Hand-over note, customer visit: toy camera quadcopter

The customer sells flying toys through toy shops and online. They want a small quadcopter with live video for beginners, flown in living rooms and gardens. They plan 100,000 a year.

What they need:
- Two views, sent live to a phone over Wi-Fi: one forward, which can be set at least 40° downward before take-off, and one straight down.
- It flies from their existing 2.4 GHz hand controller, out to 80 m.
- 18 minutes in hover on one 3.7 V lithium cell. The cell is charged outside the aircraft from a USB lead, and a child changes it without tools.
- Under 200 g ready to fly, so that it stays well clear of the 250 g line in drone rules.
- Ready to fly, it fits a shelf space 370 mm square and 150 mm high.
- The camera stays at least 15 mm off level ground, wherever it is aimed.
- A slow drift against a wall or a door frame must not bring the propellers into contact with it.
- It should survive a 1 m fall onto a wooden floor.
- Whatever a crash usually breaks on the outside can be replaced at home with a small screwdriver, without opening the body. The camera comes off without tools.
- Dry, calm air only. No rain and no sand.

The maker is an ordinary toy firm. It has a toolroom, moulding, blow moulding, die casting, presswork, spraying and pad printing, sewing, board assembly and hand assembly lines. Its regular suppliers do turned, headed and wire parts, springs, rubber, die-cut sheet, gears, small motors, cells and packaging.

# The design

**Eighteen minutes from one small cell**

Flight time settles the most, so I start there. My mass budget is 155 g. Thin mouldings tend to come out heavier than a budget, and a first sum of the pieces points nearer 180 g, so I size the lift for 180 g: 45 g, or 0.44 N, per rotor in hover.

The simplest drive is a propeller straight on a small brushed motor, which limits it to about 65 mm. Ideal hover power at a given thrust goes with one over the diameter, so a 140 mm propeller needs 65/140, or under half, of that power. I take 140 mm. The rotors stand 155 mm apart, which leaves almost 15 mm between tips.

Such a propeller needs about 5.6 mN m at 4,330 rpm. A coreless motor of 8.5 x 20 mm gives 0.71 mN m per ampere, so driven directly it would draw 5.6 / 0.71 = 8 A. It needs a gear. With 11 and 66 teeth the ratio is 6:1, and at 90% efficiency the current is 5.6 / (6 x 0.9 x 0.71) + 0.11 = 1.57 A. The motor bears 1.6 A continuously, or 5.7 mN m at the rotor. A margin of 2% on an estimated torque doesn't show that this is enough: torque and motor heat in hover must be measured before release. At full throttle I limit it to 2.4 A, enough for 8.7 mN m at 5,400 rpm. Thrust goes with speed squared, so it rises by (5400/4330)² = 1.56, to about 70 g per rotor.

Hover takes about 19 W with the electronics. Over 0.3 h that is 5.7 Wh, and a 1,800 mAh cell holds 1.8 x 3.7 = 6.7 Wh. Full throttle draws 4 x 2.4 + 0.7 = 10.3 A, so the cell must be a high-rate type. Its protection board and its plug are both rated 15 A.

**Fixed arms, and a camera where the hatch would go**

Folding arms would shrink the parked size, but they need four locking hinges with motor leads through them. With fixed arms and guards fitted, the aircraft measures 328 mm each way. That fits the 370 mm shelf, so the arms stay fixed and body and arms become two shells.

The camera hangs under the belly, where both views are free. Its case is 40 mm wide and lies under the whole length of the cell, so with a belly hatch the camera would have to come off at every cell change. The cell slides out at the tail instead, through a door hinged at its foot. It travels 60 mm, drawn by a film tab. The door swings 149° until it rests on the camera. Both halves of the battery plug hang on leads long enough to be parted outside the door.

The front lens sits in a head that turns 45° between two round cheeks. It is set before take-off, so a motor would only add mass; two rubber rings hold it by friction. A finger may push it against its stop with 5 N, 20 mm from the axis. That puts 100/7 = 14 N on the two stop pins, and one 2 mm pin alone takes it: even at its tip, 1.5 mm out, the load bends it at 14 x 1.5 / 0.79 = 27 MPa, and ABS yields at about 40 MPa. Aimed fully down, the lens rim reaches 19.3 mm below the tilt axis. The axis is 41.2 mm up, so 21.9 mm remains. That clearance sets the tall skids.

The camera's hanger slides onto two rails under the belly and latches with a springy tongue, which a fingernail releases. Its lead plugs into the side of the case from outside.

**Thin skins and true gears**

Shells and tray are polypropylene impact copolymer, 0.7 mm thick with 0.8 mm ribs, because the mass limit leaves little for skin. Polypropylene also bends in a crash where a stiffer plastic would crack, so propellers, guards and skids are made of it too.

A skin this thin cannot hold a gear mesh. At 0.4 module and 15.4 mm centres, only 0.12 mm lies between tooth tip and opposite root. If motor and shaft were seated in the shells, a warp of that size would bind the teeth. So each pod gets one ABS carrier that grips the motor between three ribs and holds both bronze bushes, and the shells only clamp it. The bushes' middles are 23 mm apart. Lift runs from propeller through cross screw, shaft, shaft head, gear hub and washer into the lower bush, and so into the carrier and shells. The wheel is acetal and the pinion nylon, a pair that runs dry.

The rotor shaft is headed from wire, since the head carries the lift and 400,000 a year suit heading. The plastic parts are injection moulded; at 100,000 sets a year their tools are justified. Foam and film pieces are die-cut. The camera case, lens head and bezels are ABS, which paints well. The silver paint has no metal flake, because the Wi-Fi aerial is inside the case.

Guards moulded as part of the body would make a tool for a piece 328 mm across, and one broken spoke would scrap the shell. Separate guards hook under the pod's roof by two tabs and take one screw each. The rim stays at least 12 mm outside the blade tips and covers about 100° at each corner.

**Wires, boards and the way in**

The flight board sits above the cell on four silicone grommets, so that motor vibration reaches the gyro less. Each arm carries a motor pair and a light pair in clips. The motor leads leave the can at the top, turn over inside the tower and run down beside it. Motor sockets are rated 3 A against the 2.4 A limit. A blocked rotor would draw about 7 A, so a shunt under each motor switch lets the controller cut all four. Light, switch and camera plugs have two, three and four ways, so none goes into another's socket. The radio aerial is a 31 mm quarter-wave wire that stands up off the board.

Assembly goes upward from the lower shell: lenses and light boards, switch, door, then the tray, which traps the switch and the door's pins. The flight board follows. Then each geared shaft is stood on a tube in its pod, and its carrier, with the motor in it, is lowered over it. The camera slides on and the leads are plugged in. Twelve screws from below close the upper shell. Guards, skids and propellers go on outside, and the cell comes last.

**Against the customer's list**

- 100,000 a year: met; the pieces are moulded, headed, die-cut or bought, and the boards are assembled in-house.
- 370 mm square, 150 mm high: the width is met, at 328 mm. The height is 135 mm before the grilles, which have 150 - 135 = 15 mm above the propellers; to be checked once they are drawn.
- Under 200 g: 155 g budgeted and about 180 g by my sum, both before bars and grilles; to be weighed.
- 18 minutes: the energy suffices on paper before bars and grilles, using 86% of the cell. At 200 g hover takes about 19 x (200/180)^1.5 = 22 W, and 22 x 0.3 = 6.6 Wh all but empties the cell, so with them it is missed until drive and cell are sized again; to be tested.
- Forward view 40° down: met, 45°. The straight-down view has its own fixed lens. The phone shows one view at a time, since the two sensors share the video board's bus; live video is to be tested.
- Existing controller, 80 m: the receiver is on its band; pairing and range to be tested.
- 15 mm under the camera: met, 21.9 mm at full tilt.
- Cell changed without tools: door and film tab need none, but whether a child's fingers can part the plug is to be tested.
- Cell charged outside: met; it comes out with its plug, and a bought USB lead in the box ends in that plug's other half, an XT30U-M. The lead charges at 0.5 A, which any USB port gives, and stops at 4.2 V. An empty cell takes at least 1.8 / 0.5 = 3.6 hours.
- Camera off without tools: the hanger needs none, but the lead's plug ends almost flush with the case and must be drawn out by its wires; to be tested.
- Outside parts replaced with a screwdriver: met for skids, with two screws. A propeller has one, but its grille must come off first. A guard has one screw, but its two hooks must also be prised out, after its propeller and its two bars are off; to be tested.
- Slow drift: missed at a door frame, since its edge can enter the gap of about 140 mm between two guards and reach the blades. A light bar that unscrews must bridge each of the four gaps from rim to rim; how stiff the bar and the spokes that carry it must be to hold a frame off the blades has to be worked out. A flat upright wall meets the rims first, but I estimate that the thin spokes fold into the propeller at about 4 N; to be tested.
- 1 m fall: 0.2 x 9.81 x 1 = 2.0 J at the 200 g limit; to be tested.
- Dry, calm air: suitable, but the pods are vented and unsealed, so hair and dust can reach the gears. That stays open for living rooms: the vents and the hole under each gear need a fine grid, unless a trial over a hairy carpet shows that the gears keep turning.

Lift worries me most. My blade estimate gives 280 g for all four rotors, 1.56 times the weight, and about 1.3 times when the cell sags to 3.5 V. A plainer estimate gives only 200 g. Thrust must be measured before the propeller tools are finished. The motors also hover within 2% of their continuous rating, so any extra mass shortens their life. And the guard's rim lies slightly below the blade tips, so it does nothing against objects from above. That keeps the guards light, but a child's fingers can reach the turning blades, so a grille too close for them must cover each propeller down to the rim, and come off with a small screwdriver. Bars and grilles, with whatever a stronger drive and a larger cell add, must weigh less than 200 - 180 = 20 g in all, but at 200 g hover would take 5.6 x 200/180 = 6.2 mN m per rotor, or 1.73 A, which is over the motor's 1.6 A. So drive and cell must be sized again with them, for lift, motor current and flight time.

The model that follows has neither the bars and grilles nor the drive and cell sized for them yet, and all of these hold up its release. You asked for two live views: is it enough if the phone switches between them?

design.py (build123d, millimetres) builds the pieces and their assembly, and ends with product, the parts list, where each made piece names the folder of its shop programs. Its other words: bodies: what moves as one, the first standing still; joins: how the copies of a body hold; joints: a tree, each at 0 in the pose drawn; after: joints that move first; holds_by: the pair that keeps a setting, or hand, or load; flexible: thin and springy; stops: copies that meet at the end of a range; couples: gears, screws, belts and cables; cables: drawn only; order: each copy with the way it comes from, and how far; show: about six seconds of the product at work; comes_out: pulls right out; limbs: a latch, tab or flap that bends as part of its piece; yearly: how many are made in a year; spec: the ratings, loads, sizes and flows of such a product; turn: leaves its place by turning; aside: pushed off its place meanwhile; drives: what moves each axis; balances: it walks, flies, swims or balances. Part 1 of 3:

FILE: design.py
"""Toy camera quadcopter with four geared coreless motors. The nose points to -y, the pilot's left is +x."""

import functools
import math

from build123d import *


WALL, RIB = 0.7, 0.8  # polypropylene shells and tray, in a thin-wall impact copolymer
ABS_WALL, HEAD_WALL = 1.0, 1.05  # camera case and motor carriers; lens head, bezels and hanger
DRAFT, BORE_DRAFT, WINDOW_DRAFT = 1.0, 0.6, 4  # windows at a seam lean further, since steel shuts on steel there
INSIDE_R = 0.5  # corners between the walls of the ABS pieces
LOW = (Align.CENTER, Align.CENTER, Align.MIN)
HIGH = (Align.CENTER, Align.CENTER, Align.MAX)

# Tapping screws: diameter, length, pilot, clearance hole, boss, well for the head
SHELL_SCREW = dict(d=1.7, length=6, pilot=1.35, clear=1.9, boss=3.6, well=3.5)
SMALL_SCREW = dict(d=1.4, length=5, pilot=1.1, clear=1.6, boss=3.0, well=3.0)
HUB_SCREW = dict(d=1.2, length=5, pilot=0.96, well=2.5)
SEAT = 1.2  # plastic under a screw's head

# Rotor pattern: the arm's angle, the blades' angle at rest, and the hand (1 turns anticlockwise, seen from above)
ROTOR_XY = 77.5
ARM = ROTOR_XY * math.sqrt(2)
ROTORS = {"front left": (-45, 127, 1), "front right": (-135, 40, -1), "rear right": (135, 130, 1), "rear left": (45, 38, -1)}
ARM_ANGLES = [angle for angle, _, _ in ROTORS.values()]

# Hull. Floor, seam and crown are turned about z: (radius, height)
BELLY_Z, POD_Z, POD_SEAM, POD_TOP, POD_R = 66.5, 83.5, 96.5, 102.5, 17.3
FLOOR_LINE = [(0, BELLY_Z), (33, BELLY_Z), (67, POD_Z), (170, POD_Z)]
SEAM_LINE = [(0, 104.5), (32, 104.5), (85, POD_SEAM), (170, POD_SEAM)]
CROWN_LINE = [(0, 115.5), (20, 115.5), (51, 108.8), (85, 101.4), (98, POD_TOP), (170, POD_TOP)]
FLOOR_BLEND, CROWN_BLEND = 22, 20
# A quarter of the outline, from the nose round the pod to the waist: rim x, y; chine x, y, z; edge of the floor x, y; edge of the crown x, y
NOSE_ROWS = [(0, -41.5, 0, -33, 72.5, 0, -26.5, 0, -21), (13, -43, 13, -34.2, 72.5, 12.5, -27.5, 9.5, -22), (24.5, -46.7, 23.5, -43, 89.5, 23, -30.5, 21.5, -29)]
WAIST_ROWS = [(45.3, -21.6, 42, -22.5, 88, 30.5, -23, 28, -21), (38.6, -11, 34.5, -11.3, 85, 21.5, -12.5, 20, -10), (36.7, 0, 32.3, 0, 84, 19.3, 0, 18, 0)]
# Along an arm: distance from the centre; half width at the rim and at the chine; the chine's height; half width of floor and crown
ARM_ROWS = [(63, 14, 13, 90, 5.3, 4), (77, 12.3, 11.6, 89.3, 5.8, 4), (88, 12.3, 11.7, 88.7, 6.6, 5), (95, 13.4, 12.9, 88.7, 8, 7.6)]
POD_ROW = (POD_R, 16.9, 88.7, 12.4, 13.2)  # the same, as radii about the rotor
POD_ANGLES = (120, 60, 0, -60, -120)
VENT_R, VENT_SIZE, POD_HOLE = 9.1, (11, 4.2), 5.6
BEAD_R, BEAD_W, BEAD_H = 75, 1.4, 0.4  # a bead across the back of each arm
LOCATOR_H = 1.0  # ribs that stand above the seam

# Battery bay under the belly, and what it holds
BAY_W, BAY_FRONT, BAY_REAR, BAY_Z, BAY_TOP = 52, 3, 39, 63.7, 101
BAY_VENT, BAY_DRAIN = (22.2, 14, 4.2, 6), (-21.5, 22.5, 3)  # x, y, width, length; x, y, diameter
CHANNEL_W, CHANNEL_Y, RUNNER_X, RUNNER_L = 20.4, (18, 35), 14, 12  # the cell's floor runs on level over the camera's rails, and ramps down to the sill
CELL_T, CELL_W, CELL_L, CELL_BOARD, CELL_BOARD_T = 10, 34, 51.5, 4.5, 3.6  # pouch cell 103450
CELL_FRONT, CELL_Z, CELL_SWELL, CELL_GAP = -17, BELLY_Z + WALL, 1.0, 2.1  # the gap at each end holds 3 mm of foam
CELL_REAR, CELL_MID = CELL_FRONT + CELL_L, CELL_Z + CELL_T / 2
BUMPER, CELL_PAD_X = (28, 8, 3), 11  # foam on the cell's nose, and two pads on its taped end
PULL_TAB, PULL_TAB_Y, PULL_TAB_RISE, PULL_TAB_BEND = (12, 0.2), (20, 36), 15, 1.5
DOOR_GAP_W, DOOR_SILL_Y, DOOR_LINTEL = 37, 36.6, 88  # the floor ends at the sill, so that the door can hang down
DOOR_Y, DOOR_Z, DOOR_T, DOOR_PIN, DOOR_PIN_X, DOOR_SWING = 37.1, 65.5, 1.0, 1.8, 21, 149
LATCH_ROOT, LATCH_TIP, LATCH_H, LATCH_SLOT, LATCH_BARB, LATCH_W, LATCH_TURN = -14, 6, 2.6, 1.7, 0.9, 4, 3.6
LATCH_DEPTH, LATCH_INSIDE = 3.3, 1.5  # how far the latch stands out from the door's middle, and in
TRAY_Z, TRAY_X, TRAY_FRONT, TRAY_REAR, TRAY_SKIRT, TRAY_FLARE = CELL_Z + CELL_T + CELL_SWELL, 20.6, -21, 30.5, 72, 26
TRAY_WALL_Y, TRAY_WALL_Z = (CELL_FRONT - CELL_GAP - RIB, CELL_FRONT - CELL_GAP), 68  # the flat wall ahead of the cell
TRAY_WINDOW, TRAY_RAMP, TRAY_RAMP_X = (28, 29), (4.5, 1.8, 5), 13.8
TRAY_SCREWS = [(x, y) for x in (-21.6, 21.6) for y in (-15, 27.5)]
SWITCH_X, SWITCH_Y = 23.3, -5
PLINTH_W, PLINTH_FRONT, PLINTH_LEDGE = 7.4, -11.2, (0.4, 66.2)  # the switch's housing stands ahead of the bay; its ledge's width and height
SWITCH_L, SWITCH_W, SWITCH_H, SWITCH_LEVER, SWITCH_TRAVEL = 8.6, 4.4, 4.5, (2, 1.5, 4), 2
SWITCH_Z = BAY_Z + WALL + SWITCH_H
LEAD_HOLE = (-22, 11, 4.2, 8)  # the camera's plug passes here: x, y, width, length

# Flight board
WIRE_HOLE = 0.6
BOARD_W, BOARD_L, BOARD_T, BOARD_Z = 42, 44, 0.8, 86.5
BOARD_TOP = BOARD_Z + BOARD_T
BOARD_SCREWS = [(x, y) for x in (-12, 12) for y in (-18.8, 18.8)]
BOARD_HOLE, DAMPER_D, DAMPER_T, DAMPER_BORE, DAMPER_SQUEEZE = 4, 5.4, 1.1, 3, 0.25  # grommets: groove, flanges, bore
BOARD_POST, BOARD_WASHER = 4.2, (4.6, 0.3)
SPIGOT_TOP = BOARD_TOP + DAMPER_T - DAMPER_SQUEEZE
MOTOR_SOCKET_AT, LIGHT_SOCKET_AT = (17.8, 17), (17.8, 10)  # in each quarter
CAMERA_SOCKET_AT, SWITCH_SOCKET_AT, BAROMETER_AT, AERIAL_AT = (-17.8, 0), (17.8, 0), (0, 16.5), (6.5, -19.8)
AERIAL_D, AERIAL_RISE, AERIAL_RUN = 0.7, 17, 14  # a quarter wave at 2.4 GHz
FOAM, FOAM_CORNER = (6, 6, 3), 1  # open-cell pads: one covers the barometer, two on the cell press against the door
# Wire-to-board sockets: ways, pitch, length, width, height, pin, its hole, the pins' offset from the body's middle
EH_2 = dict(ways=2, pitch=2.5, length=7.5, width=3.8, height=6, pin=0.8, hole=1.0, offset=0.3)  # JST EH
PICO_2 = dict(ways=2, pitch=1.25, length=4.25, width=3.2, height=4.2, pin=0.35, hole=0.5, offset=-0.45)  # Molex PicoBlade
PICO_3, PICO_4 = dict(PICO_2, ways=3, length=5.5), dict(PICO_2, ways=4, length=6.75)  # lights take two ways, the switch three and the camera four, so that none goes in another's place
PLUG_HEAD = 1.8
XT30 = dict(pitch=5, width=10.2, height=5.2, length=10.7, plug=3.5, cup=(2.2, 3))  # XT30U, both halves on leads
XT30_Y = 27.6  # the mated pair lies across the tray, just inside the door
PIGTAIL_D, PIGTAIL_AT, PIGTAIL_HOLE, RELIEF_AT, RELIEF_HOLE = 1.6, (2.4, 9.4), 1.15, (5.5, 19), 2  # each lead is soldered in, and threaded back through the board

# Drive, in the pod's frame: origin on the floor under the rotor, +x away from the body
MODULE, PINION_TEETH, GEAR_TEETH, SHIFT = 0.4, 11, 66, 0.35
PINION_THINNED, GEAR_THINNED = 0.04, 0.08  # together, the backlash
MOTOR_X = -MODULE * (PINION_TEETH + GEAR_TEETH) / 2
MOTOR_D, MOTOR_L, MOTOR_SHAFT, MOTOR_E, MOTOR_NOSE, MOTOR_GRIP = 8.5, 20, 1.0, 5, 3, 13
GRIP_ANGLES, GRIP_TIGHT = (-105, 0, 105), 0.09  # three ribs hold the motor in its tower
DECK_Z, DECK_T = 93.5, 1.0
DECK_TOP = DECK_Z + DECK_T
DECK_HOLE = 6.8  # under the motor: it passes the pinion, and with the leads' opening the motor's plug
TOWER_R, TOWER_TOP, TOWER_SLOT, TOWER_SLOT_ANGLES = 6.9, 117.5, (1.6, 6), (35, 100, 180, 260, 325)
COLUMN_R, COLUMN_TOP, COLUMN_RIB = 3.05, 118.7, (4.7, 5.6)
POD_SCREWS = [(-14, -9.8), (-14, 9.8)]
BODY_SCREW = 56  # from the centre, inside each skid socket
TONGUE_X, PEG_D = 14.7, 1.2
BUSH = (2, 4, 2.5)
BUSH_PROUD, END_PLAY, WASHER = 0.2, 0.3, (2.2, 5, 0.3)
SHAFT_D, SHAFT_HEAD, SHAFT_Z, SHAFT_TOP, CROSS_Z, CROSS_D = 1.96, (3.2, 0.8), 88, 125.5, 123, 1.25
SHAFT_SEAT, SEAT_L, GEAR_BORE = 2.02, 4.45, 1.99  # the gear's seat stays as headed, and is knurled
FLAT_Y, FLAT_Z = 0.68, 120  # a flat on the shaft turns the propeller's screw hole to the cross hole
GEAR_Z, GEAR_FACE, GEAR_WEB, GEAR_HUB, GEAR_HOLES = 90.1, 2, 0.9, 4.6, (5, 7.2, 7)
GEAR_RIM, GEAR_TOP = MODULE * GEAR_TEETH / 2 - 1.7, DECK_Z - BUSH_PROUD - WASHER[2] - END_PLAY / 2
REST_D, REST_Z = 7, GEAR_Z + (GEAR_FACE - GEAR_WEB) / 2 - 0.4  # a tube in the pod catches the gear when the propeller is off
PINION_Z, PINION_FACE, PINION_LEAD = DECK_TOP - MOTOR_E + 0.1, 3, 0.4
HUB_D, HUB_Z, HUB_TOP, HUB_SEAT = 7, COLUMN_TOP + BUSH_PROUD + END_PLAY / 2, 133.2, 1.95
# Blade: radius; leading edge y, z; trailing edge y, z; camber; height of the aerofoil at its edges and where it is thickest
BLADE_ROWS = [(2, 2.2, 131.4, -2.2, 130.2, 0.05, 2.6, 2.9), (6.5, 3.6, 134.2, -5.5, 128.8, 0.4, 1.0, 1.9), (21.5, 5, 133.4, -16.5, 123, 1.2, 0.6, 1.0),
              (68, 4.3, 133, -7.2, 129.9, 0.6, 0.5, 0.85), (70, 4, 132.9, -2, 131.3, 0.15, 0.6, 0.8)]
BLADE_SWELL = (0, 1.8, 0.8, 0.7, 1.4, 0)  # along the chord: a round nose, and a tapered trailing edge that still fills

# Guard, in the pod's frame. Its bowl is turned about a point outboard of the rotor: radius, underside, top
GUARD_CENTRE, GUARD_R, GUARD_RIM, GUARD_RING = 6, 82.3, 3.4, (14, 16.3)
BOWL_ROWS = [(16, POD_TOP, 104.6), (32, 104.2, 106.6), (45, 107.5, 110), (58, 112.4, 115.1), (72, 119.3, 122.2), (78.5, 122, 125.7), (84.5, 123.3, 129.9)]
SPOKE_ANGLE, SPOKE_OFFSET, SPOKE_W, MID_SPOKE_W, GUARD_EDGE = 45, 7, 2.6, 3.3, 0.75
RIM_GROOVE, RIM_GROOVE_Z, RIM_GROOVE_ANGLE = (79.9, 81.2), 124, 47  # coring in the top of the rim
LUG_X, LUG_D, LUG_Z, POST_Z, LUG_RIB = 19.2, 4.7, 89.6, 90.8, (1.6, 3.3)
KNUCKLE_X, KNUCKLE_W, KNUCKLE_TOP = (14.3, 20.5), 2.6, 105.9  # over the root of the middle spoke
TAB_ANGLE, TAB_R, TAB_W, TAB_Z = 67, (13.8, 16.6), 3.4, 99
HOOK, HOOK_Z = 0.75, POD_TOP - WALL - 0.1  # each tab catches under the pod's roof

# Skids. Each leg starts in a socket along its arm's axis, and twists into the plane of the bar
SOCKET_R, SOCKET_Z, SOCKET = 57.7, 69.5, (12.6, 5.9)
SKID_SCREW_R, TENON_H, ROOT_W, ROOT_T = 49.5, 3, 5.4, 2
SKID_X, SKID_T, SKID_END, BAR_Z, BAR_H, SKID_CORNER, SKID_EDGE = 50, 3.9, 49.5, 1.6, 5.8, 10.5, 1.0
# A leg's sections: height; x and y of the middle; width in y; thickness in x; slant in plan
LEG_ROWS = [(BAR_Z + SKID_CORNER, SKID_X, SKID_END - BAR_H / 2, BAR_H, SKID_T, 0), (24, 49.6, 46.4, 6.2, 3.8, 0), (35, 48.7, 45.7, 6.6, 3.7, 0.05),
            (46, 47.1, 44.2, 7, 3.9, 0.25), (57, 44.5, 42.3, 7.6, 4.4, 0.6), (SOCKET_Z - ROOT_T, 41, 41, 7.4, 5.4, 1)]
FOOT_Y, FOOT = 36.2, (4.2, 6.6)
GROOVE_DEPTHS, BAR_WALL, BAR_RIBS, BAR_RIB_PITCH = (2.7, 2.1, 0.9, -0.3), 1.1, 5, 19  # the grooves run out up the legs

# Arm lights: the lens's distance from the centre, its window, and the board over it
LIGHT_R, LIGHT_WINDOW, LENS_WALL = 77.5, (10, 4.2), 1.2
LIGHT_BOARD, LIGHT_BOARD_X, LIGHT_BOARD_Z = (24.5, 7.5, 0.6), -2, 88.6
LIGHT_SCREW_X, LIGHT_PEG_X, LIGHT_WIRE_AT = -8.6, 8.2, (-12.5, 1.4)
LEAD_Y, CLIP_Y, CLIP_Z = 4.2, (5.5, 7.5), 96  # the leads lie between the body screw and a rib on each side

# Camera, in its own frame: origin on the tilt axis
CAMERA_AT = (0, -24.5, 41.2)
CASE_W, CASE_REAR, CASE_Z, BARREL_R, CHEEK_X, CASE_FRONT = 40, 67.5, (-7, 9), 11.9, 9.1, 12.4
CASE_EDGE, BLOCK_EDGE = 1.8, 0.8
CASE_FLOOR = CASE_Z[0] + 1.1  # a little thicker than the walls, since it feeds the fins
CASE_SCREWS = [(x, y) for x in (-12.4, 12.4) for y in (18, 46)]
FIN_Y, FIN_ROOT_X, FIN_X, FIN_Z, FIN_NOTCHES, FIN_PITCH = (11.5, 59), (14.2, 18.9), (14.9, 17.9), -11.6, 5, 7
HEAD_W, BLOCK_H, BLOCK_Y, TILT = 17.6, 17.6, -16, 45
TRUNNION_D, TRUNNION_X, RING_X, RING_CORD, RING_SQUEEZE = 6, 12.6, 10.75, 1.0, 0.2
STOP_R, STOP_D, RIBBON_ANGLE, HEAD_CORING = 7, 2, -20, 5.5
BEZEL_D, BEZEL_L, BEZEL_FLANGE, BEZEL_DISH, LENS_D = 14.4, 5.6, 15, 1.2, 7
DOWN_LENS_Y = 39
SENSOR_BASE, SENSOR_LENS_L, SENSOR_RIB_Y, SENSOR_PAD = (8.2, 8.2, 3), 3.6, 2.8, (7, 7, 2)
RIBBON_SOCKET_Y = 19.8  # one socket on each face of the video board
VIDEO_BOARD, VIDEO_Z, VIDEO_T = (31, 14.5, 56.5), -2.4, 0.6  # width, front, rear
VIDEO_SOCKET_AT, PLUG_WINDOW = (-13.9, 31), (7.5, 4)  # the lead plugs in from outside
POST_W, POST_Y, HANGER_SCREW_X = 13.6, (-5.8, 2.6), 3
PLATE_W, PLATE_T, TONGUE_W, TONGUE_Y = 19.4, 1.4, 15, -24.5
CATCH_Y, CATCH = -21.5, (5, 2.8, 1.3)
PLATE_REAR, CRUSH_X, CRUSH_W, CRUSH_TIGHT = 13, 7.3, 0.6, 0.04  # two crush ribs press the plate onto the rails' lips
PLATE_Z = BELLY_Z - 0.15 - PLATE_T
RAIL_Y, RAIL_LIP = -6.6, 1.6


def pod_frame(angle):
    return Rot(0, 0, angle) * Pos(ARM, 0, 0)


def polar(r, angle):
    return r * math.cos(math.radians(angle)), r * math.sin(math.radians(angle))


def height(line, x, y):
    """Height of a turned line over the point x, y."""
    r = math.hypot(x, y)
    (r0, z0), (r1, z1) = next(pair for pair in zip(line, line[1:]) if r <= pair[1][0])
    return z0 + (z1 - z0) * (r - r0) / (r1 - r0)


def under(line, lift=0.0, blend=0):
    """All that lies under a line turned about z, after the line is moved along its normal by lift."""
    slopes = [0, *(math.atan2(b[1] - a[1], b[0] - a[0]) for a, b in zip(line, line[1:])), 0]
    moved = [(r - lift * math.sin((p + q) / 2) / math.cos((p - q) / 2), z + lift * math.cos((p + q) / 2) / math.cos((p - q) / 2)) for (r, z), p, q in zip(line, slopes, slopes[1:])]
    with BuildPart() as below:
        with BuildSketch(Plane.XZ) as profile:
            Polygon((0, 40), (line[-1][0], 40), *moved[::-1], align=None)
            if blend:
                fillet(profile.vertices().filter_by(lambda v: 1 < v.X < line[-1][0] - 1), blend)
        revolve(axis=Axis.Z)
    return below.part


def taper(d, z0, z1, draft=BORE_DRAFT):
    """A drafted pin along z: d across at z0, wider toward z1 (narrower, if the draft is negative)."""
    foot, length = Plane((0, 0, z0), z_dir=(0, 0, z1 - z0)), abs(z1 - z0)
    return Solid.make_cone(d / 2, d / 2 + length * math.tan(math.radians(draft)), length, foot) if draft else Solid.make_cylinder(d / 2, length, foot)


def block(xs, ys, z0, z1, draft=0.0):
    """A block between two x and two y at z0, which widens toward z1 by its draft."""
    more = abs(z1 - z0) * math.tan(math.radians(draft))
    ring = lambda z, e: Wire.make_polygon([(min(xs) - e, min(ys) - e, z), (max(xs) + e, min(ys) - e, z), (max(xs) + e, max(ys) + e, z), (min(xs) - e, max(ys) + e, z)])
    if not draft:
        return Solid.make_box(abs(xs[1] - xs[0]), abs(ys[1] - ys[0]), abs(z1 - z0), Plane((min(xs), min(ys), min(z0, z1))))
    return Solid.make_loft([ring(z0, 0), ring(z1, more)], ruled=True)


def across(width, middle=0.0):
    return middle - width / 2, middle + width / 2


def side_of(side, a, b):
    return side * a, side * b


def at_each(points, solid):
    return [Pos(*point) * solid for point in points]


def in_pods(*solids):
    return [pod_frame(angle) * solid for angle in ARM_ANGLES for solid in solids]


def outline_rows():
    """The rows of the hull's outline, all the way round, anticlockwise from the nose."""
    spot = lambda u, v: ((u - v) / math.sqrt(2), -(u + v) / math.sqrt(2))
    flank = lambda side: [(*spot(u, side * rim), *spot(u, side * chine), z, *spot(u, side * floor), *spot(u, side * crown)) for u, rim, chine, z, floor, crown in ARM_ROWS]
    about = lambda r, angle: spot(ARM + polar(r, angle)[0], polar(r, angle)[1])
    rim, chine, z, floor, crown = POD_ROW
    pod = [(*about(rim, a), *about(chine, a), z, *about(floor, a), *about(crown, a)) for a in POD_ANGLES]
    quarter = NOSE_ROWS + flank(1) + pod + flank(-1)[::-1] + WAIST_ROWS
    flip = lambda row, sx, sy: tuple(v * s for v, s in zip(row, (sx, sy, sx, sy, 1, sx, sy, sx, sy)))
    half = quarter + [flip(row, 1, -1) for row in quarter[-2::-1]]
    return half + [flip(row, -1, 1) for row in half[-2:0:-1]]


def headings(ring):
    """The level direction of a closed ring at each of its points."""
    level = lambda v: Vector(v.X, v.Y, 0)
    steps = [level(b - a) for a, b in zip(ring, ring[1:] + ring[:1])]
    return [(p.normalized() * q.length + q.normalized() * p.length).normalized() for p, q in zip(steps[-1:] + steps, steps)], steps


def tangents(ring):
    """Each point's tangent, whose climb never overshoots, and the handle length of the span that follows it."""
    ways, steps = headings(ring)
    climbs = [(b.Z - a.Z) / s.length for a, b, s in zip(ring, ring[1:] + ring[:1], steps)]
    tilted = [w + Vector(0, 0, 2 * p * q / (p + q) if p * q > 1e-9 else 0) for w, p, q in zip(ways, climbs[-1:] + climbs, climbs)]
    return tilted, [s.length / 3 / math.cos(math.radians(a.get_angle(b)) / 4) ** 2 for s, a, b in zip(steps, ways, ways[1:] + ways[:1])]


def skin(rings, bands, wall=0.0):
    """A solid between closed rings, listed from the top down; the first and the last are level. Each band is a smooth belt that starts and ends
    on a ring and is drawn toward the ring between. With wall: the room inside a shell of that thickness."""
    count = len(rings[0])
    spans = tangents(rings[1])[1]
    nets = []
    for ring in rings:
        ways, own = tangents(ring)
        net = []
        for i, (point, way) in enumerate(zip(ring, ways)):
            handle = way * min(own[i - 1] / spans[i - 1], own[i] / spans[i])
            net += [point - handle * spans[i - 1], point, point + handle * spans[i]]
        nets.append(net[1:] + net[:1])
    if wall:
        moved = []
        for k, net in enumerate(nets):
            moved.append([])
            for i, point in enumerate(net):
                along = (net[(i + 1) % len(net)] - point).normalized() + (point - net[i - 1]).normalized()
                legs = [nets[j + 1][i] - nets[j][i] for j in (max(k - 1, 0), min(k, len(nets) - 2))]
                a, b = (along.cross(leg).normalized() for leg in legs)
                shift = (a + b) * (wall / (1 + a.dot(b)))
                moved[k].append(point + (shift if 0 < k < len(nets) - 1 else Vector(shift.X, shift.Y, 0)))
        nets = moved
    span = lambda k, i: [nets[k][(3 * i + j) % (3 * count)] for j in range(4)]
    faces = [Face.make_bezier_surface([span(k, i) for k in band]) for band in bands for i in range(count)]
    lids = [Face(Wire([Edge.make_bezier(*span(k, i)) for i in range(count)])) for k in (0, -1)]
    return Solid(Shell(faces + lids)).fix()


def rim_ring(lift):
    return [Vector(row[0], row[1], height(SEAM_LINE, row[0], row[1]) + lift) for row in outline_rows()]


def leaning(ring, z, angle):
    """The ring carried to a level at z, leaning outward by an angle."""
    return [Vector(p.X, p.Y, z) + Vector(w.Y, -w.X, 0) * (abs(z - p.Z) * math.tan(math.radians(angle))) for p, w in zip(ring, headings(ring)[0])]


def between(a, b, out, up):
    """A ring between two others: these shares of the way in plan and in height."""
    return [Vector(p.X + (q.X - p.X) * out, p.Y + (q.Y - p.Y) * out, p.Z + (q.Z - p.Z) * up) for p, q in zip(a, b)]


def bay(wall=0.0):
    """The battery bay, with the switch's housing at its front left corner and the camera's channel in its floor."""
    with BuildPart() as box:
        with BuildSketch(Plane.XY.offset(BAY_Z + wall)):
            with Locations((0, (BAY_FRONT + BAY_REAR) / 2)):
                RectangleRounded(BAY_W - 2 * wall, BAY_REAR - BAY_FRONT - 2 * wall, 2.5 - wall)
        extrude(amount=BAY_TOP - BAY_Z - 4 * wall, taper=-DRAFT)
        add(plinth(BAY_Z + wall, -wall))
        with BuildSketch(Plane.YZ):
            roof, (level, foot) = BELLY_Z + wall, CHANNEL_Y
            Polygon((0, BAY_Z - 1), (foot, BAY_Z - 1), (foot, BAY_Z + wall), (level, roof), (0, roof), align=None)
        extrude(amount=CHANNEL_W / 2 + wall, both=True, mode=Mode.SUBTRACT)
    return box.part


def plinth(z, grow):
    """The switch's housing from z up into the hull, so much wider all round."""
    with BuildPart() as housing:
        with BuildSketch(Plane.XY.offset(z)):
            with Locations((SWITCH_X, PLINTH_FRONT - grow)):
                RectangleRounded(PLINTH_W + 2 * grow, BAY_FRONT + 4 - PLINTH_FRONT + 2 * grow, 1.2 + grow, align=(Align.CENTER, Align.MIN))
        extrude(amount=POD_Z - z, taper=-DRAFT)
    return housing.part


def lower_hull(wall=0.0):
    """Belly, bay, arms and pods under the seam, as one body that runs on above it."""
    rows, rim = outline_rows(), rim_ring(-1.5)
    chine = [Vector(*row[2:5]) for row in rows]
    keel = [Vector(*row[5:7], height(FLOOR_LINE, *row[5:7]) - 0.7) for row in rows]
    rings = [leaning(rim, 110 + wall, 1.5), rim, between(rim, chine, 0.2, 0.5), chine, between(chine, keel, 0.2, 0.65), keel, leaning(keel, 56, -1)]
    return skin(rings, [(0, 1), (1, 2, 3), (3, 4, 5), (5, 6)], wall) - under(FLOOR_LINE, wall, FLOOR_BLEND) + bay(wall)


def upper_hull(wall=0.0):
    """The back of body, arms and pods, as one body that runs on under the seam."""
    rim = rim_ring(1.0)
    spine = [Vector(*row[7:9], height(CROWN_LINE, *row[7:9]) + 0.6) for row in outline_rows()]
    rings = [leaning(spine, 125, -0.5), spine, between(rim, spine, 0.1, 0.72), rim, leaning(rim, 91 - wall, 1.5)]
    return skin(rings, [(0, 1), (1, 2, 3), (3, 4)], wall) & under(CROWN_LINE, -wall, CROWN_BLEND)


def on_arms(r, *solids):
    """Copies of solids on each arm's axis, r from the centre, with their +x outboard."""
    return [Rot(0, 0, angle) * Pos(r, 0, 0) * solid for angle in ARM_ANGLES for solid in solids]


def slot_pin(size, z0, z1, draft=0.0):
    with BuildPart() as pin:
        with BuildSketch(Plane.XY.offset(z0)):
            SlotOverall(*size)
        extrude(amount=z1 - z0, taper=-draft)
    return pin.part


def screw_places():
    """Where the screws that close the shells stand."""
    return [pod_frame(a) * Pos(*p) for a in ARM_ANGLES for p in POD_SCREWS] + [Rot(0, 0, a) * Pos(BODY_SCREW, 0) for a in ARM_ANGLES]


def lead_in(screw, z, way):
    return Solid.make_cone(screw["d"] / 2 + 0.15, screw["pilot"] / 2 - 0.05, 0.4, Plane((0, 0, z - 0.05 * way), z_dir=(0, 0, way)))


def pilot(screw, z, way, through):
    """A pilot hole from the face at z, for a screw that has passed through so much before it."""
    return taper(screw["pilot"], z - 0.05 * way, z + way * (screw["length"] - through + 0.6), 0) + lead_in(screw, z, way)


def cored_boss(screw, face, root):
    """A boss from its face to the wall at root, cored all the way against sink marks."""
    return taper(screw["boss"], face, root) - taper(screw["pilot"] + 0.05, face, root, -BORE_DRAFT) - lead_in(screw, face, math.copysign(1, root - face))


def lower_holes():
    """Vents, windows and screw holes of the lower shell that open to the outside."""
    vents = [Rot(0, 0, a) * Pos(VENT_R, 0) * Rot(0, 0, 90) * slot_pin(VENT_SIZE, POD_Z - 1, POD_Z + 2, -DRAFT) for a in (45, 135, 225, 315)]
    lug_hole = Pos(LUG_X, 0) * taper(SMALL_SCREW["clear"], LUG_Z - 1, POST_Z + 0.5, 0)
    well = taper(SHELL_SCREW["well"], DECK_Z - SEAT, BELLY_Z) + taper(SHELL_SCREW["clear"], DECK_Z - 2, DECK_Z + 0.5, 0)
    floor = BAY_Z - 1, BAY_Z + WALL + 0.3
    return [*in_pods(*vents, lug_hole, taper(POD_HOLE, POD_Z - 1, REST_Z + 0.5, -BORE_DRAFT)), *[place * well for place in screw_places()],
            *on_arms(LIGHT_R, slot_pin(LIGHT_WINDOW, POD_Z - 1, POD_Z + WALL + 0.3)),
            *on_arms(SKID_SCREW_R, pilot(SHELL_SCREW, SOCKET_Z, 1, ROOT_T)),
            *[block(across(width, x), across(length, y), *floor) for x, y, width, length in (LEAD_HOLE, BAY_VENT)], Pos(*BAY_DRAIN[:2]) * taper(BAY_DRAIN[2], *floor, 0),
            block(across(SWITCH_LEVER[1] + 1, SWITCH_X), across(SWITCH_LEVER[0] + SWITCH_TRAVEL + 1, SWITCH_Y), *floor),
            block(across(CATCH[0] + 0.6), (CATCH_Y - 0.15, CATCH_Y + CATCH[1] + 0.3), BELLY_Z - 1, BELLY_Z + WALL + 0.3)]


def lower_pockets():
    """Holes of the lower shell that open upward: the windows over the camera rails' lips, and the seats of the guards' posts."""
    windows = [block(side_of(s, PLATE_W / 2 - RAIL_LIP - 0.1, PLATE_W / 2 + 0.15), (RAIL_Y - 0.1, PLATE_REAR + 0.1), PLATE_Z, BELLY_Z + 2) for s in (-1, 1)]
    return windows + in_pods(Pos(LUG_X, 0) * taper(SMALL_SCREW["boss"] + 0.1, POST_Z, POD_SEAM + 1))


def door_gap(reach=5.5):
    with BuildPart() as gap:
        with BuildSketch(Plane.XZ.offset(-DOOR_SILL_Y)):
            with Locations((0, DOOR_LINTEL)):
                Rectangle(DOOR_GAP_W, DOOR_LINTEL - BAY_Z + 1, align=(Align.CENTER, Align.MAX))
        extrude(amount=-reach, taper=-DRAFT)
    return gap.part


@functools.cache
def lower_outside():
    """The lower shell's outer body, with skid sockets, guard lugs, camera rails and the ledge of the switch's housing."""
    top = POD_Z + 4
    socket = slot_pin(SOCKET, SOCKET_Z, top, BORE_DRAFT) + Pos(SKID_SCREW_R - SOCKET_R, 0) * taper(SHELL_SCREW["boss"] + 0.6, SOCKET_Z, top)
    pocket = slot_pin([v - 2 * RIB for v in SOCKET], SOCKET_Z - 0.01, top - 1, -BORE_DRAFT)
    lug = Pos(LUG_X, 0) * taper(LUG_D, LUG_Z, POD_SEAM + 1) + block((POD_R - 1.5, LUG_X), across(LUG_D - 0.6), LUG_Z, POD_SEAM + 1, BORE_DRAFT)
    lug += block((POD_R - 2.5, POD_R + 0.2), across(LUG_RIB[0]), LUG_Z - LUG_RIB[1], LUG_Z + 0.5, 2 * DRAFT)
    rails = [block(side_of(s, PLATE_W / 2 - RAIL_LIP, CHANNEL_W / 2 + WALL), (RAIL_Y, PLATE_REAR + 0.1 + RIB), BAY_Z, BELLY_Z + 0.5) for s in (-1, 1)]
    return lower_hull() + [*on_arms(SOCKET_R, socket - pocket), *in_pods(lug), *rails, plinth(PLINTH_LEDGE[1], PLINTH_LEDGE[0])]


def locator(reach, r):
    """A rib on the wall that lies reach from the middle and r from the centre; its head stands above the seam, inside the upper shell."""
    seam, face = height(SEAM_LINE, r, 0), reach - WALL - 0.25
    return block((face - 1.8, face), across(RIB), seam + LOCATOR_H, BELLY_Z, 0.5) + block((face - 1, reach + 1), across(RIB), seam - 0.4, BELLY_Z, 0.5)


def lower_fittings():
    """Bosses and ribs inside the lower shell."""
    screw, nose, waist, (arm_r, arm_rim, *_) = SHELL_SCREW, -NOSE_ROWS[0][1], WAIST_ROWS[-1][0], ARM_ROWS[1]
    pod_tubes = [Pos(x, y) * taper(screw["well"] + 2 * RIB, DECK_Z, POD_Z) + block(across(3.6, x), (y, 1.6 * y), DECK_Z, POD_Z, BORE_DRAFT) for x, y in POD_SCREWS]
    tongue_post = block((TONGUE_X - 0.7, POD_R), across(1.5), DECK_Z, POD_Z, 0.5) + Pos(TONGUE_X, 0) * taper(PEG_D, DECK_Z - 1, DECK_TOP - 0.1, 0)
    light_boss = Pos(LIGHT_SCREW_X, 0) * cored_boss(SMALL_SCREW, LIGHT_BOARD_Z, BELLY_Z)
    light_peg = Pos(LIGHT_PEG_X, 0) * (taper(2.2, LIGHT_BOARD_Z, POD_Z) + taper(PEG_D, POD_Z + 1, LIGHT_BOARD_Z + 1.1, 0))
    clips = [block(across(RIB), side_of(s, *CLIP_Y), CLIP_Z, BELLY_Z, 0.5) for s in (-1, 1)]
    with BuildPart() as runners:  # they lead the cell's corners up over the bay's front wall
        with BuildSketch(*[Plane.YZ.offset(s * RUNNER_X) for s in (-1, 1)]):
            Polygon((BAY_FRONT, BAY_Z), (BAY_FRONT + RUNNER_L, BAY_Z), (BAY_FRONT + WALL + 0.3, CELL_Z), (BAY_FRONT, CELL_Z), align=None)
        extrude(amount=RIB / 2, both=True)
    cradle = block((DOOR_GAP_W / 2 + 0.2, DOOR_PIN_X + 1.2), (DOOR_Y - 2, BAY_REAR), DOOR_Z + 0.8, BAY_Z) - block((0, DOOR_PIN_X + 0.25), across(DOOR_PIN + 0.2, DOOR_Y), DOOR_Z - DOOR_PIN / 2 - 0.1, DOOR_Z + 2)
    switch_frame = block(across(PLINTH_W, SWITCH_X), (PLINTH_FRONT, SWITCH_Y + SWITCH_L / 2 + 0.15 + RIB), BAY_Z + 3.2, BAY_Z + 0.4, BORE_DRAFT)
    switch_frame -= block(across(SWITCH_W + 0.3, SWITCH_X), across(SWITCH_L + 0.3, SWITCH_Y), BAY_Z, SWITCH_Z)
    return [*in_pods(*pod_tubes, tongue_post, taper(REST_D, REST_Z, POD_Z)), *on_arms(BODY_SCREW, taper(screw["well"] + 2 * RIB, DECK_Z, BELLY_Z), *clips),
            *on_arms(LIGHT_R, light_boss, light_peg), *on_arms(SKID_SCREW_R, taper(screw["boss"] - 0.4, SOCKET_Z + screw["length"] - ROOT_T + 1.6, SOCKET_Z)),
            *on_arms(arm_r, *[Rot(0, 0, a) * locator(arm_rim, arm_r) for a in (-90, 90)]),
            Rot(0, 0, -90) * locator(nose, nose), locator(waist, waist), Rot(0, 0, 180) * locator(waist, waist),
            *at_each(TRAY_SCREWS, cored_boss(screw, TRAY_Z, BAY_Z)),
            *runners.part.solids(), cradle, cradle.mirror(Plane.YZ), switch_frame,
            *[block(across(RIB, x), (TRAY_WALL_Y[0] - 0.2, -nose), CELL_Z + 7, BAY_Z, BORE_DRAFT) for x in (-12.5, -4.5, 4.5, 12.5)]]  # these back the tray's front wall


@functools.cache
def lower_room():
    """All that lies above the seam or inside the lower shell, less its fittings."""
    above = Solid.make_cylinder(SEAM_LINE[-1][0] - 1, 45, Plane.XY.offset(POD_SEAM - 5)) - under(SEAM_LINE)
    return lower_hull(WALL) + above - lower_fittings()


def make_lower_shell():
    with BuildPart() as shell:
        add(lower_outside())
        add(lower_room(), mode=Mode.SUBTRACT)
        add(lower_holes() + lower_pockets() + [door_gap()], mode=Mode.SUBTRACT)
    return shell.part


def tower_plan(grow):
    """Motor tower, bearing column, its three ribs and the web between, seen from above."""
    with BuildSketch() as plan:
        Circle(COLUMN_R + grow)
        with Locations((MOTOR_X, 0)):
            Circle(TOWER_R + grow)
        Rectangle(-MOTOR_X, ABS_WALL + 2 * grow, align=(Align.MAX, Align.CENTER))
        with PolarLocations(0, 3, -90, 270):
            Rectangle(COLUMN_RIB[1] + 0.1, ABS_WALL + 2 * grow, align=(Align.MIN, Align.CENTER))
    return plan.sketch


def upper_holes():
    """The keyhole round each tower, and the notches for each guard's tabs."""
    with BuildPart() as keyhole:
        with BuildSketch(Plane.XY.offset(POD_TOP - 3.5)):
            add(tower_plan(0.4))
        extrude(amount=5, taper=-DRAFT)
    notches = at_tabs(block((TAB_R[0] - 0.1, POD_R + 1), across(TAB_W + 0.25), TAB_Z, POD_TOP + 1, DRAFT))
    return in_pods(keyhole.part, *notches)


@functools.cache
def upper_room():
    """All that lies under the seam or inside the upper shell, less its bosses."""
    screw, top = SHELL_SCREW, CROWN_LINE[0][1]
    tongue_post = Pos(TONGUE_X - 0.3, 0) * taper(2, DECK_TOP, top, 0.5)
    return upper_hull(WALL) + under(SEAM_LINE) - [*in_pods(*at_each(POD_SCREWS, cored_boss(screw, DECK_TOP, top)), tongue_post), *on_arms(BODY_SCREW, cored_boss(screw, DECK_Z, top))]


@functools.cache
def upper_outside():
    beads = on_arms(BEAD_R, block(across(BEAD_W), across(2 * POD_R), POD_SEAM - 2, POD_TOP + 4, -2))
    return upper_hull() + (upper_hull(-BEAD_H) & Compound(beads))


def make_upper_shell():
    with BuildPart() as shell:
        add(upper_outside())
        add(upper_room(), mode=Mode.SUBTRACT)
        add(upper_holes(), mode=Mode.SUBTRACT)
    return shell.part


def tray_ramps(below, above):
    """Two turned-up lips that lead the cell in under the tray, between two heights over the tray's underside."""
    run, rise, width = TRAY_RAMP
    line = lambda up: [(TRAY_REAR - 0.5, TRAY_Z + up), (TRAY_REAR, TRAY_Z + up), (TRAY_REAR + run, TRAY_Z + rise + up)]
    with BuildPart() as ramps:
        with BuildSketch(*[Plane.YZ.offset(s * TRAY_RAMP_X) for s in (-1, 1)]):
            Polygon(*line(below), *line(above)[::-1], align=None)
        extrude(amount=width / 2, both=True)
    return ramps.part


def make_battery_tray():
    """Roof, sides and front wall of the battery bay. It carries the flight board and the cell's plug, and holds the switch and the door's pins down."""
    top, skirt, stop = TRAY_Z + WALL, CELL_W / 2 + 0.5, DOOR_Y - DOOR_T / 2 - 0.05
    leg_x, leg_y, switch_rib = (DOOR_PIN_X - 1.8, DOOR_PIN_X - 0.8), (DOOR_Y - 4.7, DOOR_Y + 0.7), SWITCH_X - 1.5
    with BuildPart() as tray:
        with BuildSketch(Plane.XY.offset(TRAY_Z)):
            with Locations((0, (TRAY_FRONT + stop) / 2)):
                Rectangle(2 * TRAY_X, stop - TRAY_FRONT)
            with Locations(*TRAY_SCREWS):
                Circle(2.4)
            with Locations((switch_rib + RIB, SWITCH_Y)):
                Rectangle(4, SWITCH_L - 1.5, align=(Align.MAX, Align.CENTER))
            with Locations((0, TRAY_REAR)):
                Rectangle(2 * skirt + 0.2, 20, align=(Align.CENTER, Align.MIN), mode=Mode.SUBTRACT)
            RectangleRounded(*TRAY_WINDOW, 3, mode=Mode.SUBTRACT)
            with Locations(*TRAY_SCREWS):
                Circle(SHELL_SCREW["clear"] / 2, mode=Mode.SUBTRACT)
        extrude(amount=WALL)
        add(tray_ramps(0, WALL + 0.12))
        add(block(across(2 * (skirt + RIB + 0.2)), TRAY_WALL_Y, TRAY_WALL_Z, top - 0.2, BORE_DRAFT))
        with BuildSketch(Plane.XY.offset(TRAY_SKIRT)):  # the skirts flare out to the legs over the door's pins
            face = [(skirt, sum(TRAY_WALL_Y) / 2), (skirt, TRAY_FLARE), (leg_x[0] + 0.1, leg_y[0] + 0.2)]
            Polygon(*[(x + RIB, y) for x, y in face], *face[::-1], align=None)
            mirror(about=Plane.YZ)
        extrude(amount=top - 0.2 - TRAY_SKIRT, taper=-BORE_DRAFT)
        add([block(side_of(s, *leg_x), leg_y, DOOR_Z + DOOR_PIN / 2 + 0.1, top, BORE_DRAFT) for s in (-1, 1)])
        add(block(across(RIB, switch_rib), across(6, SWITCH_Y), SWITCH_Z + 0.05, top - 0.2, BORE_DRAFT))
        add(block(across(XT30["length"] + XT30["plug"]), across(RIB, XT30_Y - XT30["width"] / 2 - 0.7), top + 2, top - 0.2, BORE_DRAFT))  # keeps the plug from under the board
        # Each post's spigot passes through a grommet, and the screw tightens on the spigot
        seat = BOARD_Z - DAMPER_T
        spigot = taper(DAMPER_BORE, SPIGOT_TOP - 0.25, seat) + taper(DAMPER_BORE, SPIGOT_TOP - 0.25, SPIGOT_TOP, -45)
        add(at_each(BOARD_SCREWS, taper(BOARD_POST, seat, top - 0.2) + spigot))
        add(at_each(BOARD_SCREWS, pilot(SMALL_SCREW, SPIGOT_TOP, -1, 0)), mode=Mode.SUBTRACT)
    return tray.part


DOOR_H = DOOR_LINTEL - DOOR_Z - 0.25


def make_battery_door():
    """The origin lies on its hinge. The top edge is a springy beam, with a barb that catches behind the lintel and a tab to press it down by."""
    face, reach = DOOR_T / 2, BAY_REAR - WALL - DOOR_Y + 0.25
    with BuildPart() as door:
        with BuildSketch(Plane.XZ):
            Rectangle(DOOR_GAP_W - 0.5, DOOR_H, align=(Align.CENTER, Align.MIN))
            with Locations((LATCH_ROOT, DOOR_H - LATCH_H)):
                Rectangle(LATCH_TIP + 1.2 - LATCH_ROOT, LATCH_SLOT, align=(Align.MIN, Align.MAX), mode=Mode.SUBTRACT)
            with Locations((LATCH_TIP, DOOR_H)):
                Rectangle(1.2, LATCH_H + 1, align=(Align.MIN, Align.MAX), mode=Mode.SUBTRACT)
        extrude(amount=face, both=True)
        Cylinder(DOOR_PIN / 2, 2 * DOOR_PIN_X, rotation=(0, 90, 0))
        add(block((LATCH_ROOT - 3, LATCH_TIP - 1), (-LATCH_INSIDE, LATCH_DEPTH - face), DOOR_H - LATCH_H, DOOR_H))
        with BuildSketch(Plane.YZ.offset(LATCH_ROOT)):  # a rib carries the beam's root down the door, and meets the camera when the door hangs open
            Polygon((0, 2), (face, 2), (LATCH_DEPTH - face, DOOR_H / 2), (LATCH_DEPTH - face, DOOR_H), (0, DOOR_H), align=None)
        extrude(amount=-3)
        with BuildSketch(Plane.YZ.offset(LATCH_TIP)):
            Polygon((-face, DOOR_H - LATCH_H), (LATCH_DEPTH, DOOR_H - LATCH_H), (LATCH_DEPTH, DOOR_H), (reach, DOOR_H), (reach, DOOR_H + 0.25 + LATCH_BARB), (reach - 0.5, DOOR_H + 0.25 + LATCH_BARB), (-face, DOOR_H), align=None)
        extrude(amount=-LATCH_W)
    return door.part


def make_light_lens():
    """z = 0 lies flush with the arm's underside; the light board bears on its rim."""
    length, width = LIGHT_WINDOW
    with BuildPart() as lens:
        add(slot_pin((length - 0.2, width - 0.2), 0, WALL))
        add(slot_pin((length + 2 * LENS_WALL - 0.4, width + 2 * LENS_WALL - 0.4), WALL, LIGHT_BOARD_Z - POD_Z, BORE_DRAFT))
        add(slot_pin((length - 0.4, width - 0.4), WALL + LENS_WALL, LIGHT_BOARD_Z - POD_Z + 1, BORE_DRAFT), mode=Mode.SUBTRACT)
    return lens.part


def foam_block(length, width, thickness):
    with BuildPart() as foam:
        with BuildSketch():
            RectangleRounded(length, width, FOAM_CORNER)
        extrude(amount=thickness)
    return foam.part


def make_foam_pad():
    return foam_block(*FOAM)


def make_cell_bumper():
    return foam_block(*BUMPER)


def make_sensor_pad():
    return foam_block(*SENSOR_PAD)


def make_pull_tab():
    """Film that is stuck under the cell and stands up behind the door. z = 0 is the face that sticks."""
    (width, t), (front, rear), r = PULL_TAB, PULL_TAB_Y, PULL_TAB_BEND
    with BuildPart() as tab:
        with BuildSketch(Plane.YZ):
            with BuildLine():
                FilletPolyline((front, -t), (rear + t, -t), (rear + t, PULL_TAB_RISE), radius=r + t)
                FilletPolyline((front, 0), (rear, 0), (rear, PULL_TAB_RISE), radius=r)
                Line((front, -t), (front, 0))
                Line((rear, PULL_TAB_RISE), (rear + t, PULL_TAB_RISE))
            make_face()
        extrude(amount=width / 2, both=True)
    return tab.part


def bowl(top=None):
    """The band in which a guard's ring, spokes and rim lie; with top, all that lies under that share of its height."""
    lower = [(r, z0) for r, z0, _ in BOWL_ROWS] if top is None else []
    upper = [(r, z0 + (z1 - z0) * (top or 1)) for r, z0, z1 in BOWL_ROWS]
    with BuildPart() as band:
        with BuildSketch(Plane.XZ):
            with BuildLine():
                Spline(*upper, tangents=((1, 0), (1, 0.8 * (top or 1))))
                if lower:
                    Spline(*lower, tangents=((1, 0), (1, 0)))
                    Line(lower[-1], upper[-1])
                    Polyline(lower[0], (0, lower[0][1]), (0, upper[0][1]), upper[0])
                else:
                    Polyline(upper[-1], (160, upper[-1][1]), (160, 40), (0, 40), (0, upper[0][1]), upper[0])
            make_face()
        revolve(axis=Axis.Z)
    return Pos(GUARD_CENTRE, 0) * Rot(0, 0, 180) * band.part


def guard_sector(radius, side):
    """The part of the rim's circle between two lines that run beside the side spokes."""
    apex, far = -side / math.sin(math.radians(SPOKE_ANGLE)), polar(200, SPOKE_ANGLE)
    with BuildSketch() as sector:
        with Locations((GUARD_CENTRE, 0)):
            Circle(radius)
        Polygon((apex, 0), (apex + far[0], -far[1]), (apex + far[0], far[1]), align=None, mode=Mode.INTERSECT)
    return sector.sketch


def rim_groove():
    with BuildPart() as groove:
        with BuildSketch(Plane.XY.offset(RIM_GROOVE_Z)):
            with BuildLine(mode=Mode.PRIVATE):
                arc = CenterArc((GUARD_CENTRE, 0), sum(RIM_GROOVE) / 2, -RIM_GROOVE_ANGLE, 2 * RIM_GROOVE_ANGLE)
            SlotArc(arc, RIM_GROOVE[1] - RIM_GROOVE[0])
        extrude(amount=6, taper=-BORE_DRAFT)
    return groove.part


def at_tabs(solid):
    return [Rot(0, 0, s * TAB_ANGLE) * solid for s in (-1, 1)]

def guard_tab():
    """It drops into a notch in the pod's shoulder; the ring springs open until its hook catches."""
    (inner, outer), top = TAB_R, POD_TOP + 1.2
    with BuildPart() as tab:
        with BuildSketch(Plane.XZ):
            Polygon((inner, TAB_Z), (outer + 1, TAB_Z), (outer + 1, top), (inner, top), (inner, HOOK_Z), (inner - HOOK, HOOK_Z), (inner - HOOK, HOOK_Z - 0.6), align=None)
        extrude(amount=TAB_W, both=True)
        add(block((inner - 2, outer), across(TAB_W), TAB_Z, top, DRAFT), mode=Mode.INTERSECT)
    return tab.part


def make_guard():
    screw = SMALL_SCREW
    with BuildSketch() as windows:
        add(guard_sector(GUARD_R - GUARD_RIM, SPOKE_OFFSET - SPOKE_W / 2))
        Circle(GUARD_RING[1], mode=Mode.SUBTRACT)
        Rectangle(200, MID_SPOKE_W, mode=Mode.SUBTRACT)
        fillet(windows.vertices().filter_by(lambda v: v.X > 40), 5)
        fillet(windows.vertices().filter_by(lambda v: v.X < 20), 1.5)
    with BuildPart() as guard:
        with BuildSketch(Plane.XY.offset(POD_Z)) as plan:
            add(guard_sector(GUARD_R, SPOKE_OFFSET + SPOKE_W / 2))
            Circle(GUARD_RING[0], mode=Mode.SUBTRACT)
            fillet(plan.vertices().filter_by(lambda v: v.X > 40), 7)
            add(windows.sketch, mode=Mode.SUBTRACT)
        extrude(amount=60)
        add(bowl(), mode=Mode.INTERSECT)
        fillet(guard.faces().filter_by(GeomType.REVOLUTION).edges(), GUARD_EDGE)
        add(Pos(LUG_X, 0) * taper(screw["boss"], POST_Z, POD_TOP + 2, 0.5))
        add(at_tabs(guard_tab()))
        with BuildSketch(Plane.XZ) as knuckle:
            (inner, outer), root = KNUCKLE_X, POD_TOP + 1.2
            Polygon((inner, root), (outer, root), (outer - 2, KNUCKLE_TOP), (inner, KNUCKLE_TOP), align=None)
            fillet(knuckle.vertices().group_by(Axis.Y)[-1], 1)
        extrude(amount=KNUCKLE_W / 2, both=True)
        add([Pos(LUG_X, 0) * pilot(screw, POST_Z, 1, SEAT), rim_groove()], mode=Mode.SUBTRACT)
    return guard.part


def leg_section(row, reach=0.0):
    """A level section of a leg; with reach, all that lies inboard of its middle line."""
    z, x, y, width, thickness, slant = row
    spot = lambda u, v: (x + u + slant * v, y + v, z)
    if reach:
        return Wire.make_polygon([(x - reach, y - 9, z), spot(0, -9), spot(0, 9), (x - reach, y + 9, z)])
    face = Face(Wire.make_polygon([spot(a * thickness / 2, b * width / 2) for a, b in ((-1, -1), (1, -1), (1, 1), (-1, 1))]))
    return face.fillet_2d(SKID_EDGE, face.vertices()).outer_wire()


def bar_band(outer, inner):
    """The strip along the bar and round its two corners, between two distances from its lower edge."""
    with BuildSketch() as strip:
        for inset, mode in ((outer, Mode.ADD), (inner, Mode.SUBTRACT)):
            with Locations((0, BAR_Z + inset)):
                RectangleRounded(2 * (SKID_END - inset), 3 * SKID_CORNER, SKID_CORNER - inset, align=(Align.CENTER, Align.MIN), mode=mode)
        with Locations((0, BAR_Z + SKID_CORNER)):
            Rectangle(3 * SKID_END, 3 * SKID_CORNER, align=(Align.CENTER, Align.MIN), mode=Mode.SUBTRACT)
    return strip.sketch


def leg_groove(side):
    sections = []
    for (z, x, y, width, thickness, slant), depth in zip(LEG_ROWS, GROOVE_DEPTHS):
        v0, v1, floor = side * BAR_WALL / 2, side * (width / 2 - BAR_WALL), x - thickness / 2 + depth
        sections.append(Wire.make_polygon([(floor + slant * v - u, y + v, z + 0.4) for u, v in ((0, v0), (0, v1), (SKID_T, v1), (SKID_T, v0))]))
    return Solid.make_loft(sections)


def skid_grooves():
    """Two grooves in the skid's inner face, parted by ribs."""
    with BuildPart() as grooves:
        with BuildSketch(Plane.YZ.offset(SKID_X - SKID_T / 2 + GROOVE_DEPTHS[0])):
            add([bar_band(BAR_WALL, (BAR_H - RIB) / 2), bar_band((BAR_H + RIB) / 2, BAR_H - BAR_WALL)])
            with GridLocations(BAR_RIB_PITCH, 0, BAR_RIBS, 1):
                Rectangle(RIB + 0.1, 2 * (BAR_Z + BAR_H), mode=Mode.SUBTRACT)
            with Locations((0, BAR_Z + SKID_CORNER)):
                Rectangle(3 * SKID_END, 1, mode=Mode.SUBTRACT)
        extrude(amount=-SKID_T)
        add([leg_groove(side) for side in (-1, 1)] + [leg_groove(side).mirror(Plane.XZ) for side in (-1, 1)])
    return grooves.part


def make_skid():
    inboard, outboard = SKID_SCREW_R - 2.2, SOCKET_R + SOCKET[0] / 2 + 0.4
    with BuildPart() as root:
        with BuildSketch(Plane.XY.offset(SOCKET_Z)):
            with Locations(((inboard + outboard) / 2, 0)):
                RectangleRounded(outboard - inboard, ROOT_W, 2)
            with Locations((SKID_SCREW_R, 0)):
                Circle(SHELL_SCREW["clear"] / 2, mode=Mode.SUBTRACT)
        extrude(amount=-ROOT_T)
        add(Pos(SOCKET_R, 0) * slot_pin([v - 2 * RIB - 0.15 for v in SOCKET], SOCKET_Z, SOCKET_Z + TENON_H, -DRAFT))
        add(Pos(SOCKET_R, 0) * slot_pin([v - 2 * (RIB + BAR_WALL) - 0.2 for v in SOCKET], SOCKET_Z - ROOT_T / 2, SOCKET_Z + TENON_H), mode=Mode.SUBTRACT)
    leg = Solid.make_loft([leg_section(row) for row in LEG_ROWS]) + Rot(0, 0, 45) * root.part
    with BuildPart() as skid:
        with BuildSketch(Plane.YZ.offset(SKID_X)):
            add(bar_band(0, BAR_H))
        extrude(amount=SKID_T / 2, both=True)
        fillet(skid.faces().filter_by(Plane.YZ).edges().filter_by(lambda e: e.center().Z < LEG_ROWS[0][0] - 0.1), SKID_EDGE)
        add([leg, leg.mirror(Plane.XZ)])
        add([block(across(FOOT[0], SKID_X), across(FOOT[1], side * FOOT_Y), 0, BAR_Z + 0.9) for side in (-1, 1)])
        add(skid_grooves(), mode=Mode.SUBTRACT)
    return skid.part


def blade_section(row, reach=0.0):
    """A section of the blade; with reach, all that lies under its mean line."""
    r, y0, z0, y1, z1, camber, edge, thickest = row
    shares = [k / (len(BLADE_SWELL) - 1) for k in range(len(BLADE_SWELL))]
    mean = [Vector(r, y0 + (y1 - y0) * t, z0 + (z1 - z0) * t + 5 * camber * t * (1 - t)) for t in shares]  # a parabola
    line = lambda side: [point + Vector(0, 0, side * (edge + swell * (thickest - edge)) / 2) for point, swell in zip(mean, BLADE_SWELL)]
    if reach:
        a = line(0)
        return Wire([Edge.make_bezier(*a), *Polyline(a[-1], (r, -reach, z1), (r, -reach, 90), (r, reach, 90), (r, reach, z0), a[0]).edges()])
    a, b = line(1), line(-1)
    return Wire([Edge.make_bezier(*a), Edge.make_line(a[-1], b[-1]), Edge.make_bezier(*b[::-1]), Edge.make_line(b[0], a[0])])


def shaft_flat(play, z):
    """What lies beyond the shaft's flat, from z upward."""
    return block(across(2 * SHAFT_D), (FLAT_Y + play, SHAFT_D), z, z + HUB_TOP - HUB_Z)


def hub_screw_hole():
    """The cross screw cuts its thread in the hub on both sides of the shaft."""
    screw = HUB_SCREW
    return Pos(0, 0, CROSS_Z) * Rot(-90, 0, 0) * (taper(screw["well"], HUB_SEAT, HUB_D) + taper(screw["pilot"], -HUB_D, HUB_D, 0))


@functools.cache
def make_propeller_b():
    """The hand that turns anticlockwise."""
    blade = Solid.make_loft([blade_section(row) for row in BLADE_ROWS], ruled=True)
    with BuildPart() as propeller:
        add(taper(HUB_D, HUB_TOP - 2.4, HUB_Z, -DRAFT) + taper(HUB_D, HUB_TOP - 2.4, HUB_TOP, -4))
        add([blade, Rot(0, 0, 180) * blade])
        add(taper(SHAFT_D + 0.05, HUB_Z - 1, SHAFT_TOP, 0) - shaft_flat(0.03, FLAT_Z + 0.5), mode=Mode.SUBTRACT)
        add(Solid.make_cone(1.4, 0.9, 0.5, Plane.XY.offset(HUB_Z)), mode=Mode.SUBTRACT)
        add(taper(4, SHAFT_TOP + 1.4, HUB_TOP + 2, DRAFT), mode=Mode.SUBTRACT)  # coring
        add(hub_screw_hole(), mode=Mode.SUBTRACT)
    return propeller.part


def make_propeller_a():
    """The hand that turns clockwise."""
    with BuildPart() as propeller:
        add(make_propeller_b().mirror(Plane.YZ))
    return propeller.part


TOWER_BORE = TOWER_R - 0.9
TOWER_FOOT = TOWER_BORE - (TOWER_TOP - DECK_TOP) * math.tan(math.radians(BORE_DRAFT))


def in_tower(angles, solid):
    return [Pos(MOTOR_X, 0) * Rot(0, 0, angle) * solid for angle in angles]


def deck_opening():
    """The way for the motor's pinion, leads and plug through the deck."""
    leads = taper(2 * TOWER_FOOT, DECK_Z - 1, DECK_TOP, 0) & block((-TOWER_R, -2.3), across(2 * TOWER_R), DECK_Z - 1, DECK_TOP)
    return Pos(MOTOR_X, 0) * (leads + taper(DECK_HOLE, DECK_TOP, DECK_Z - 1, DRAFT))
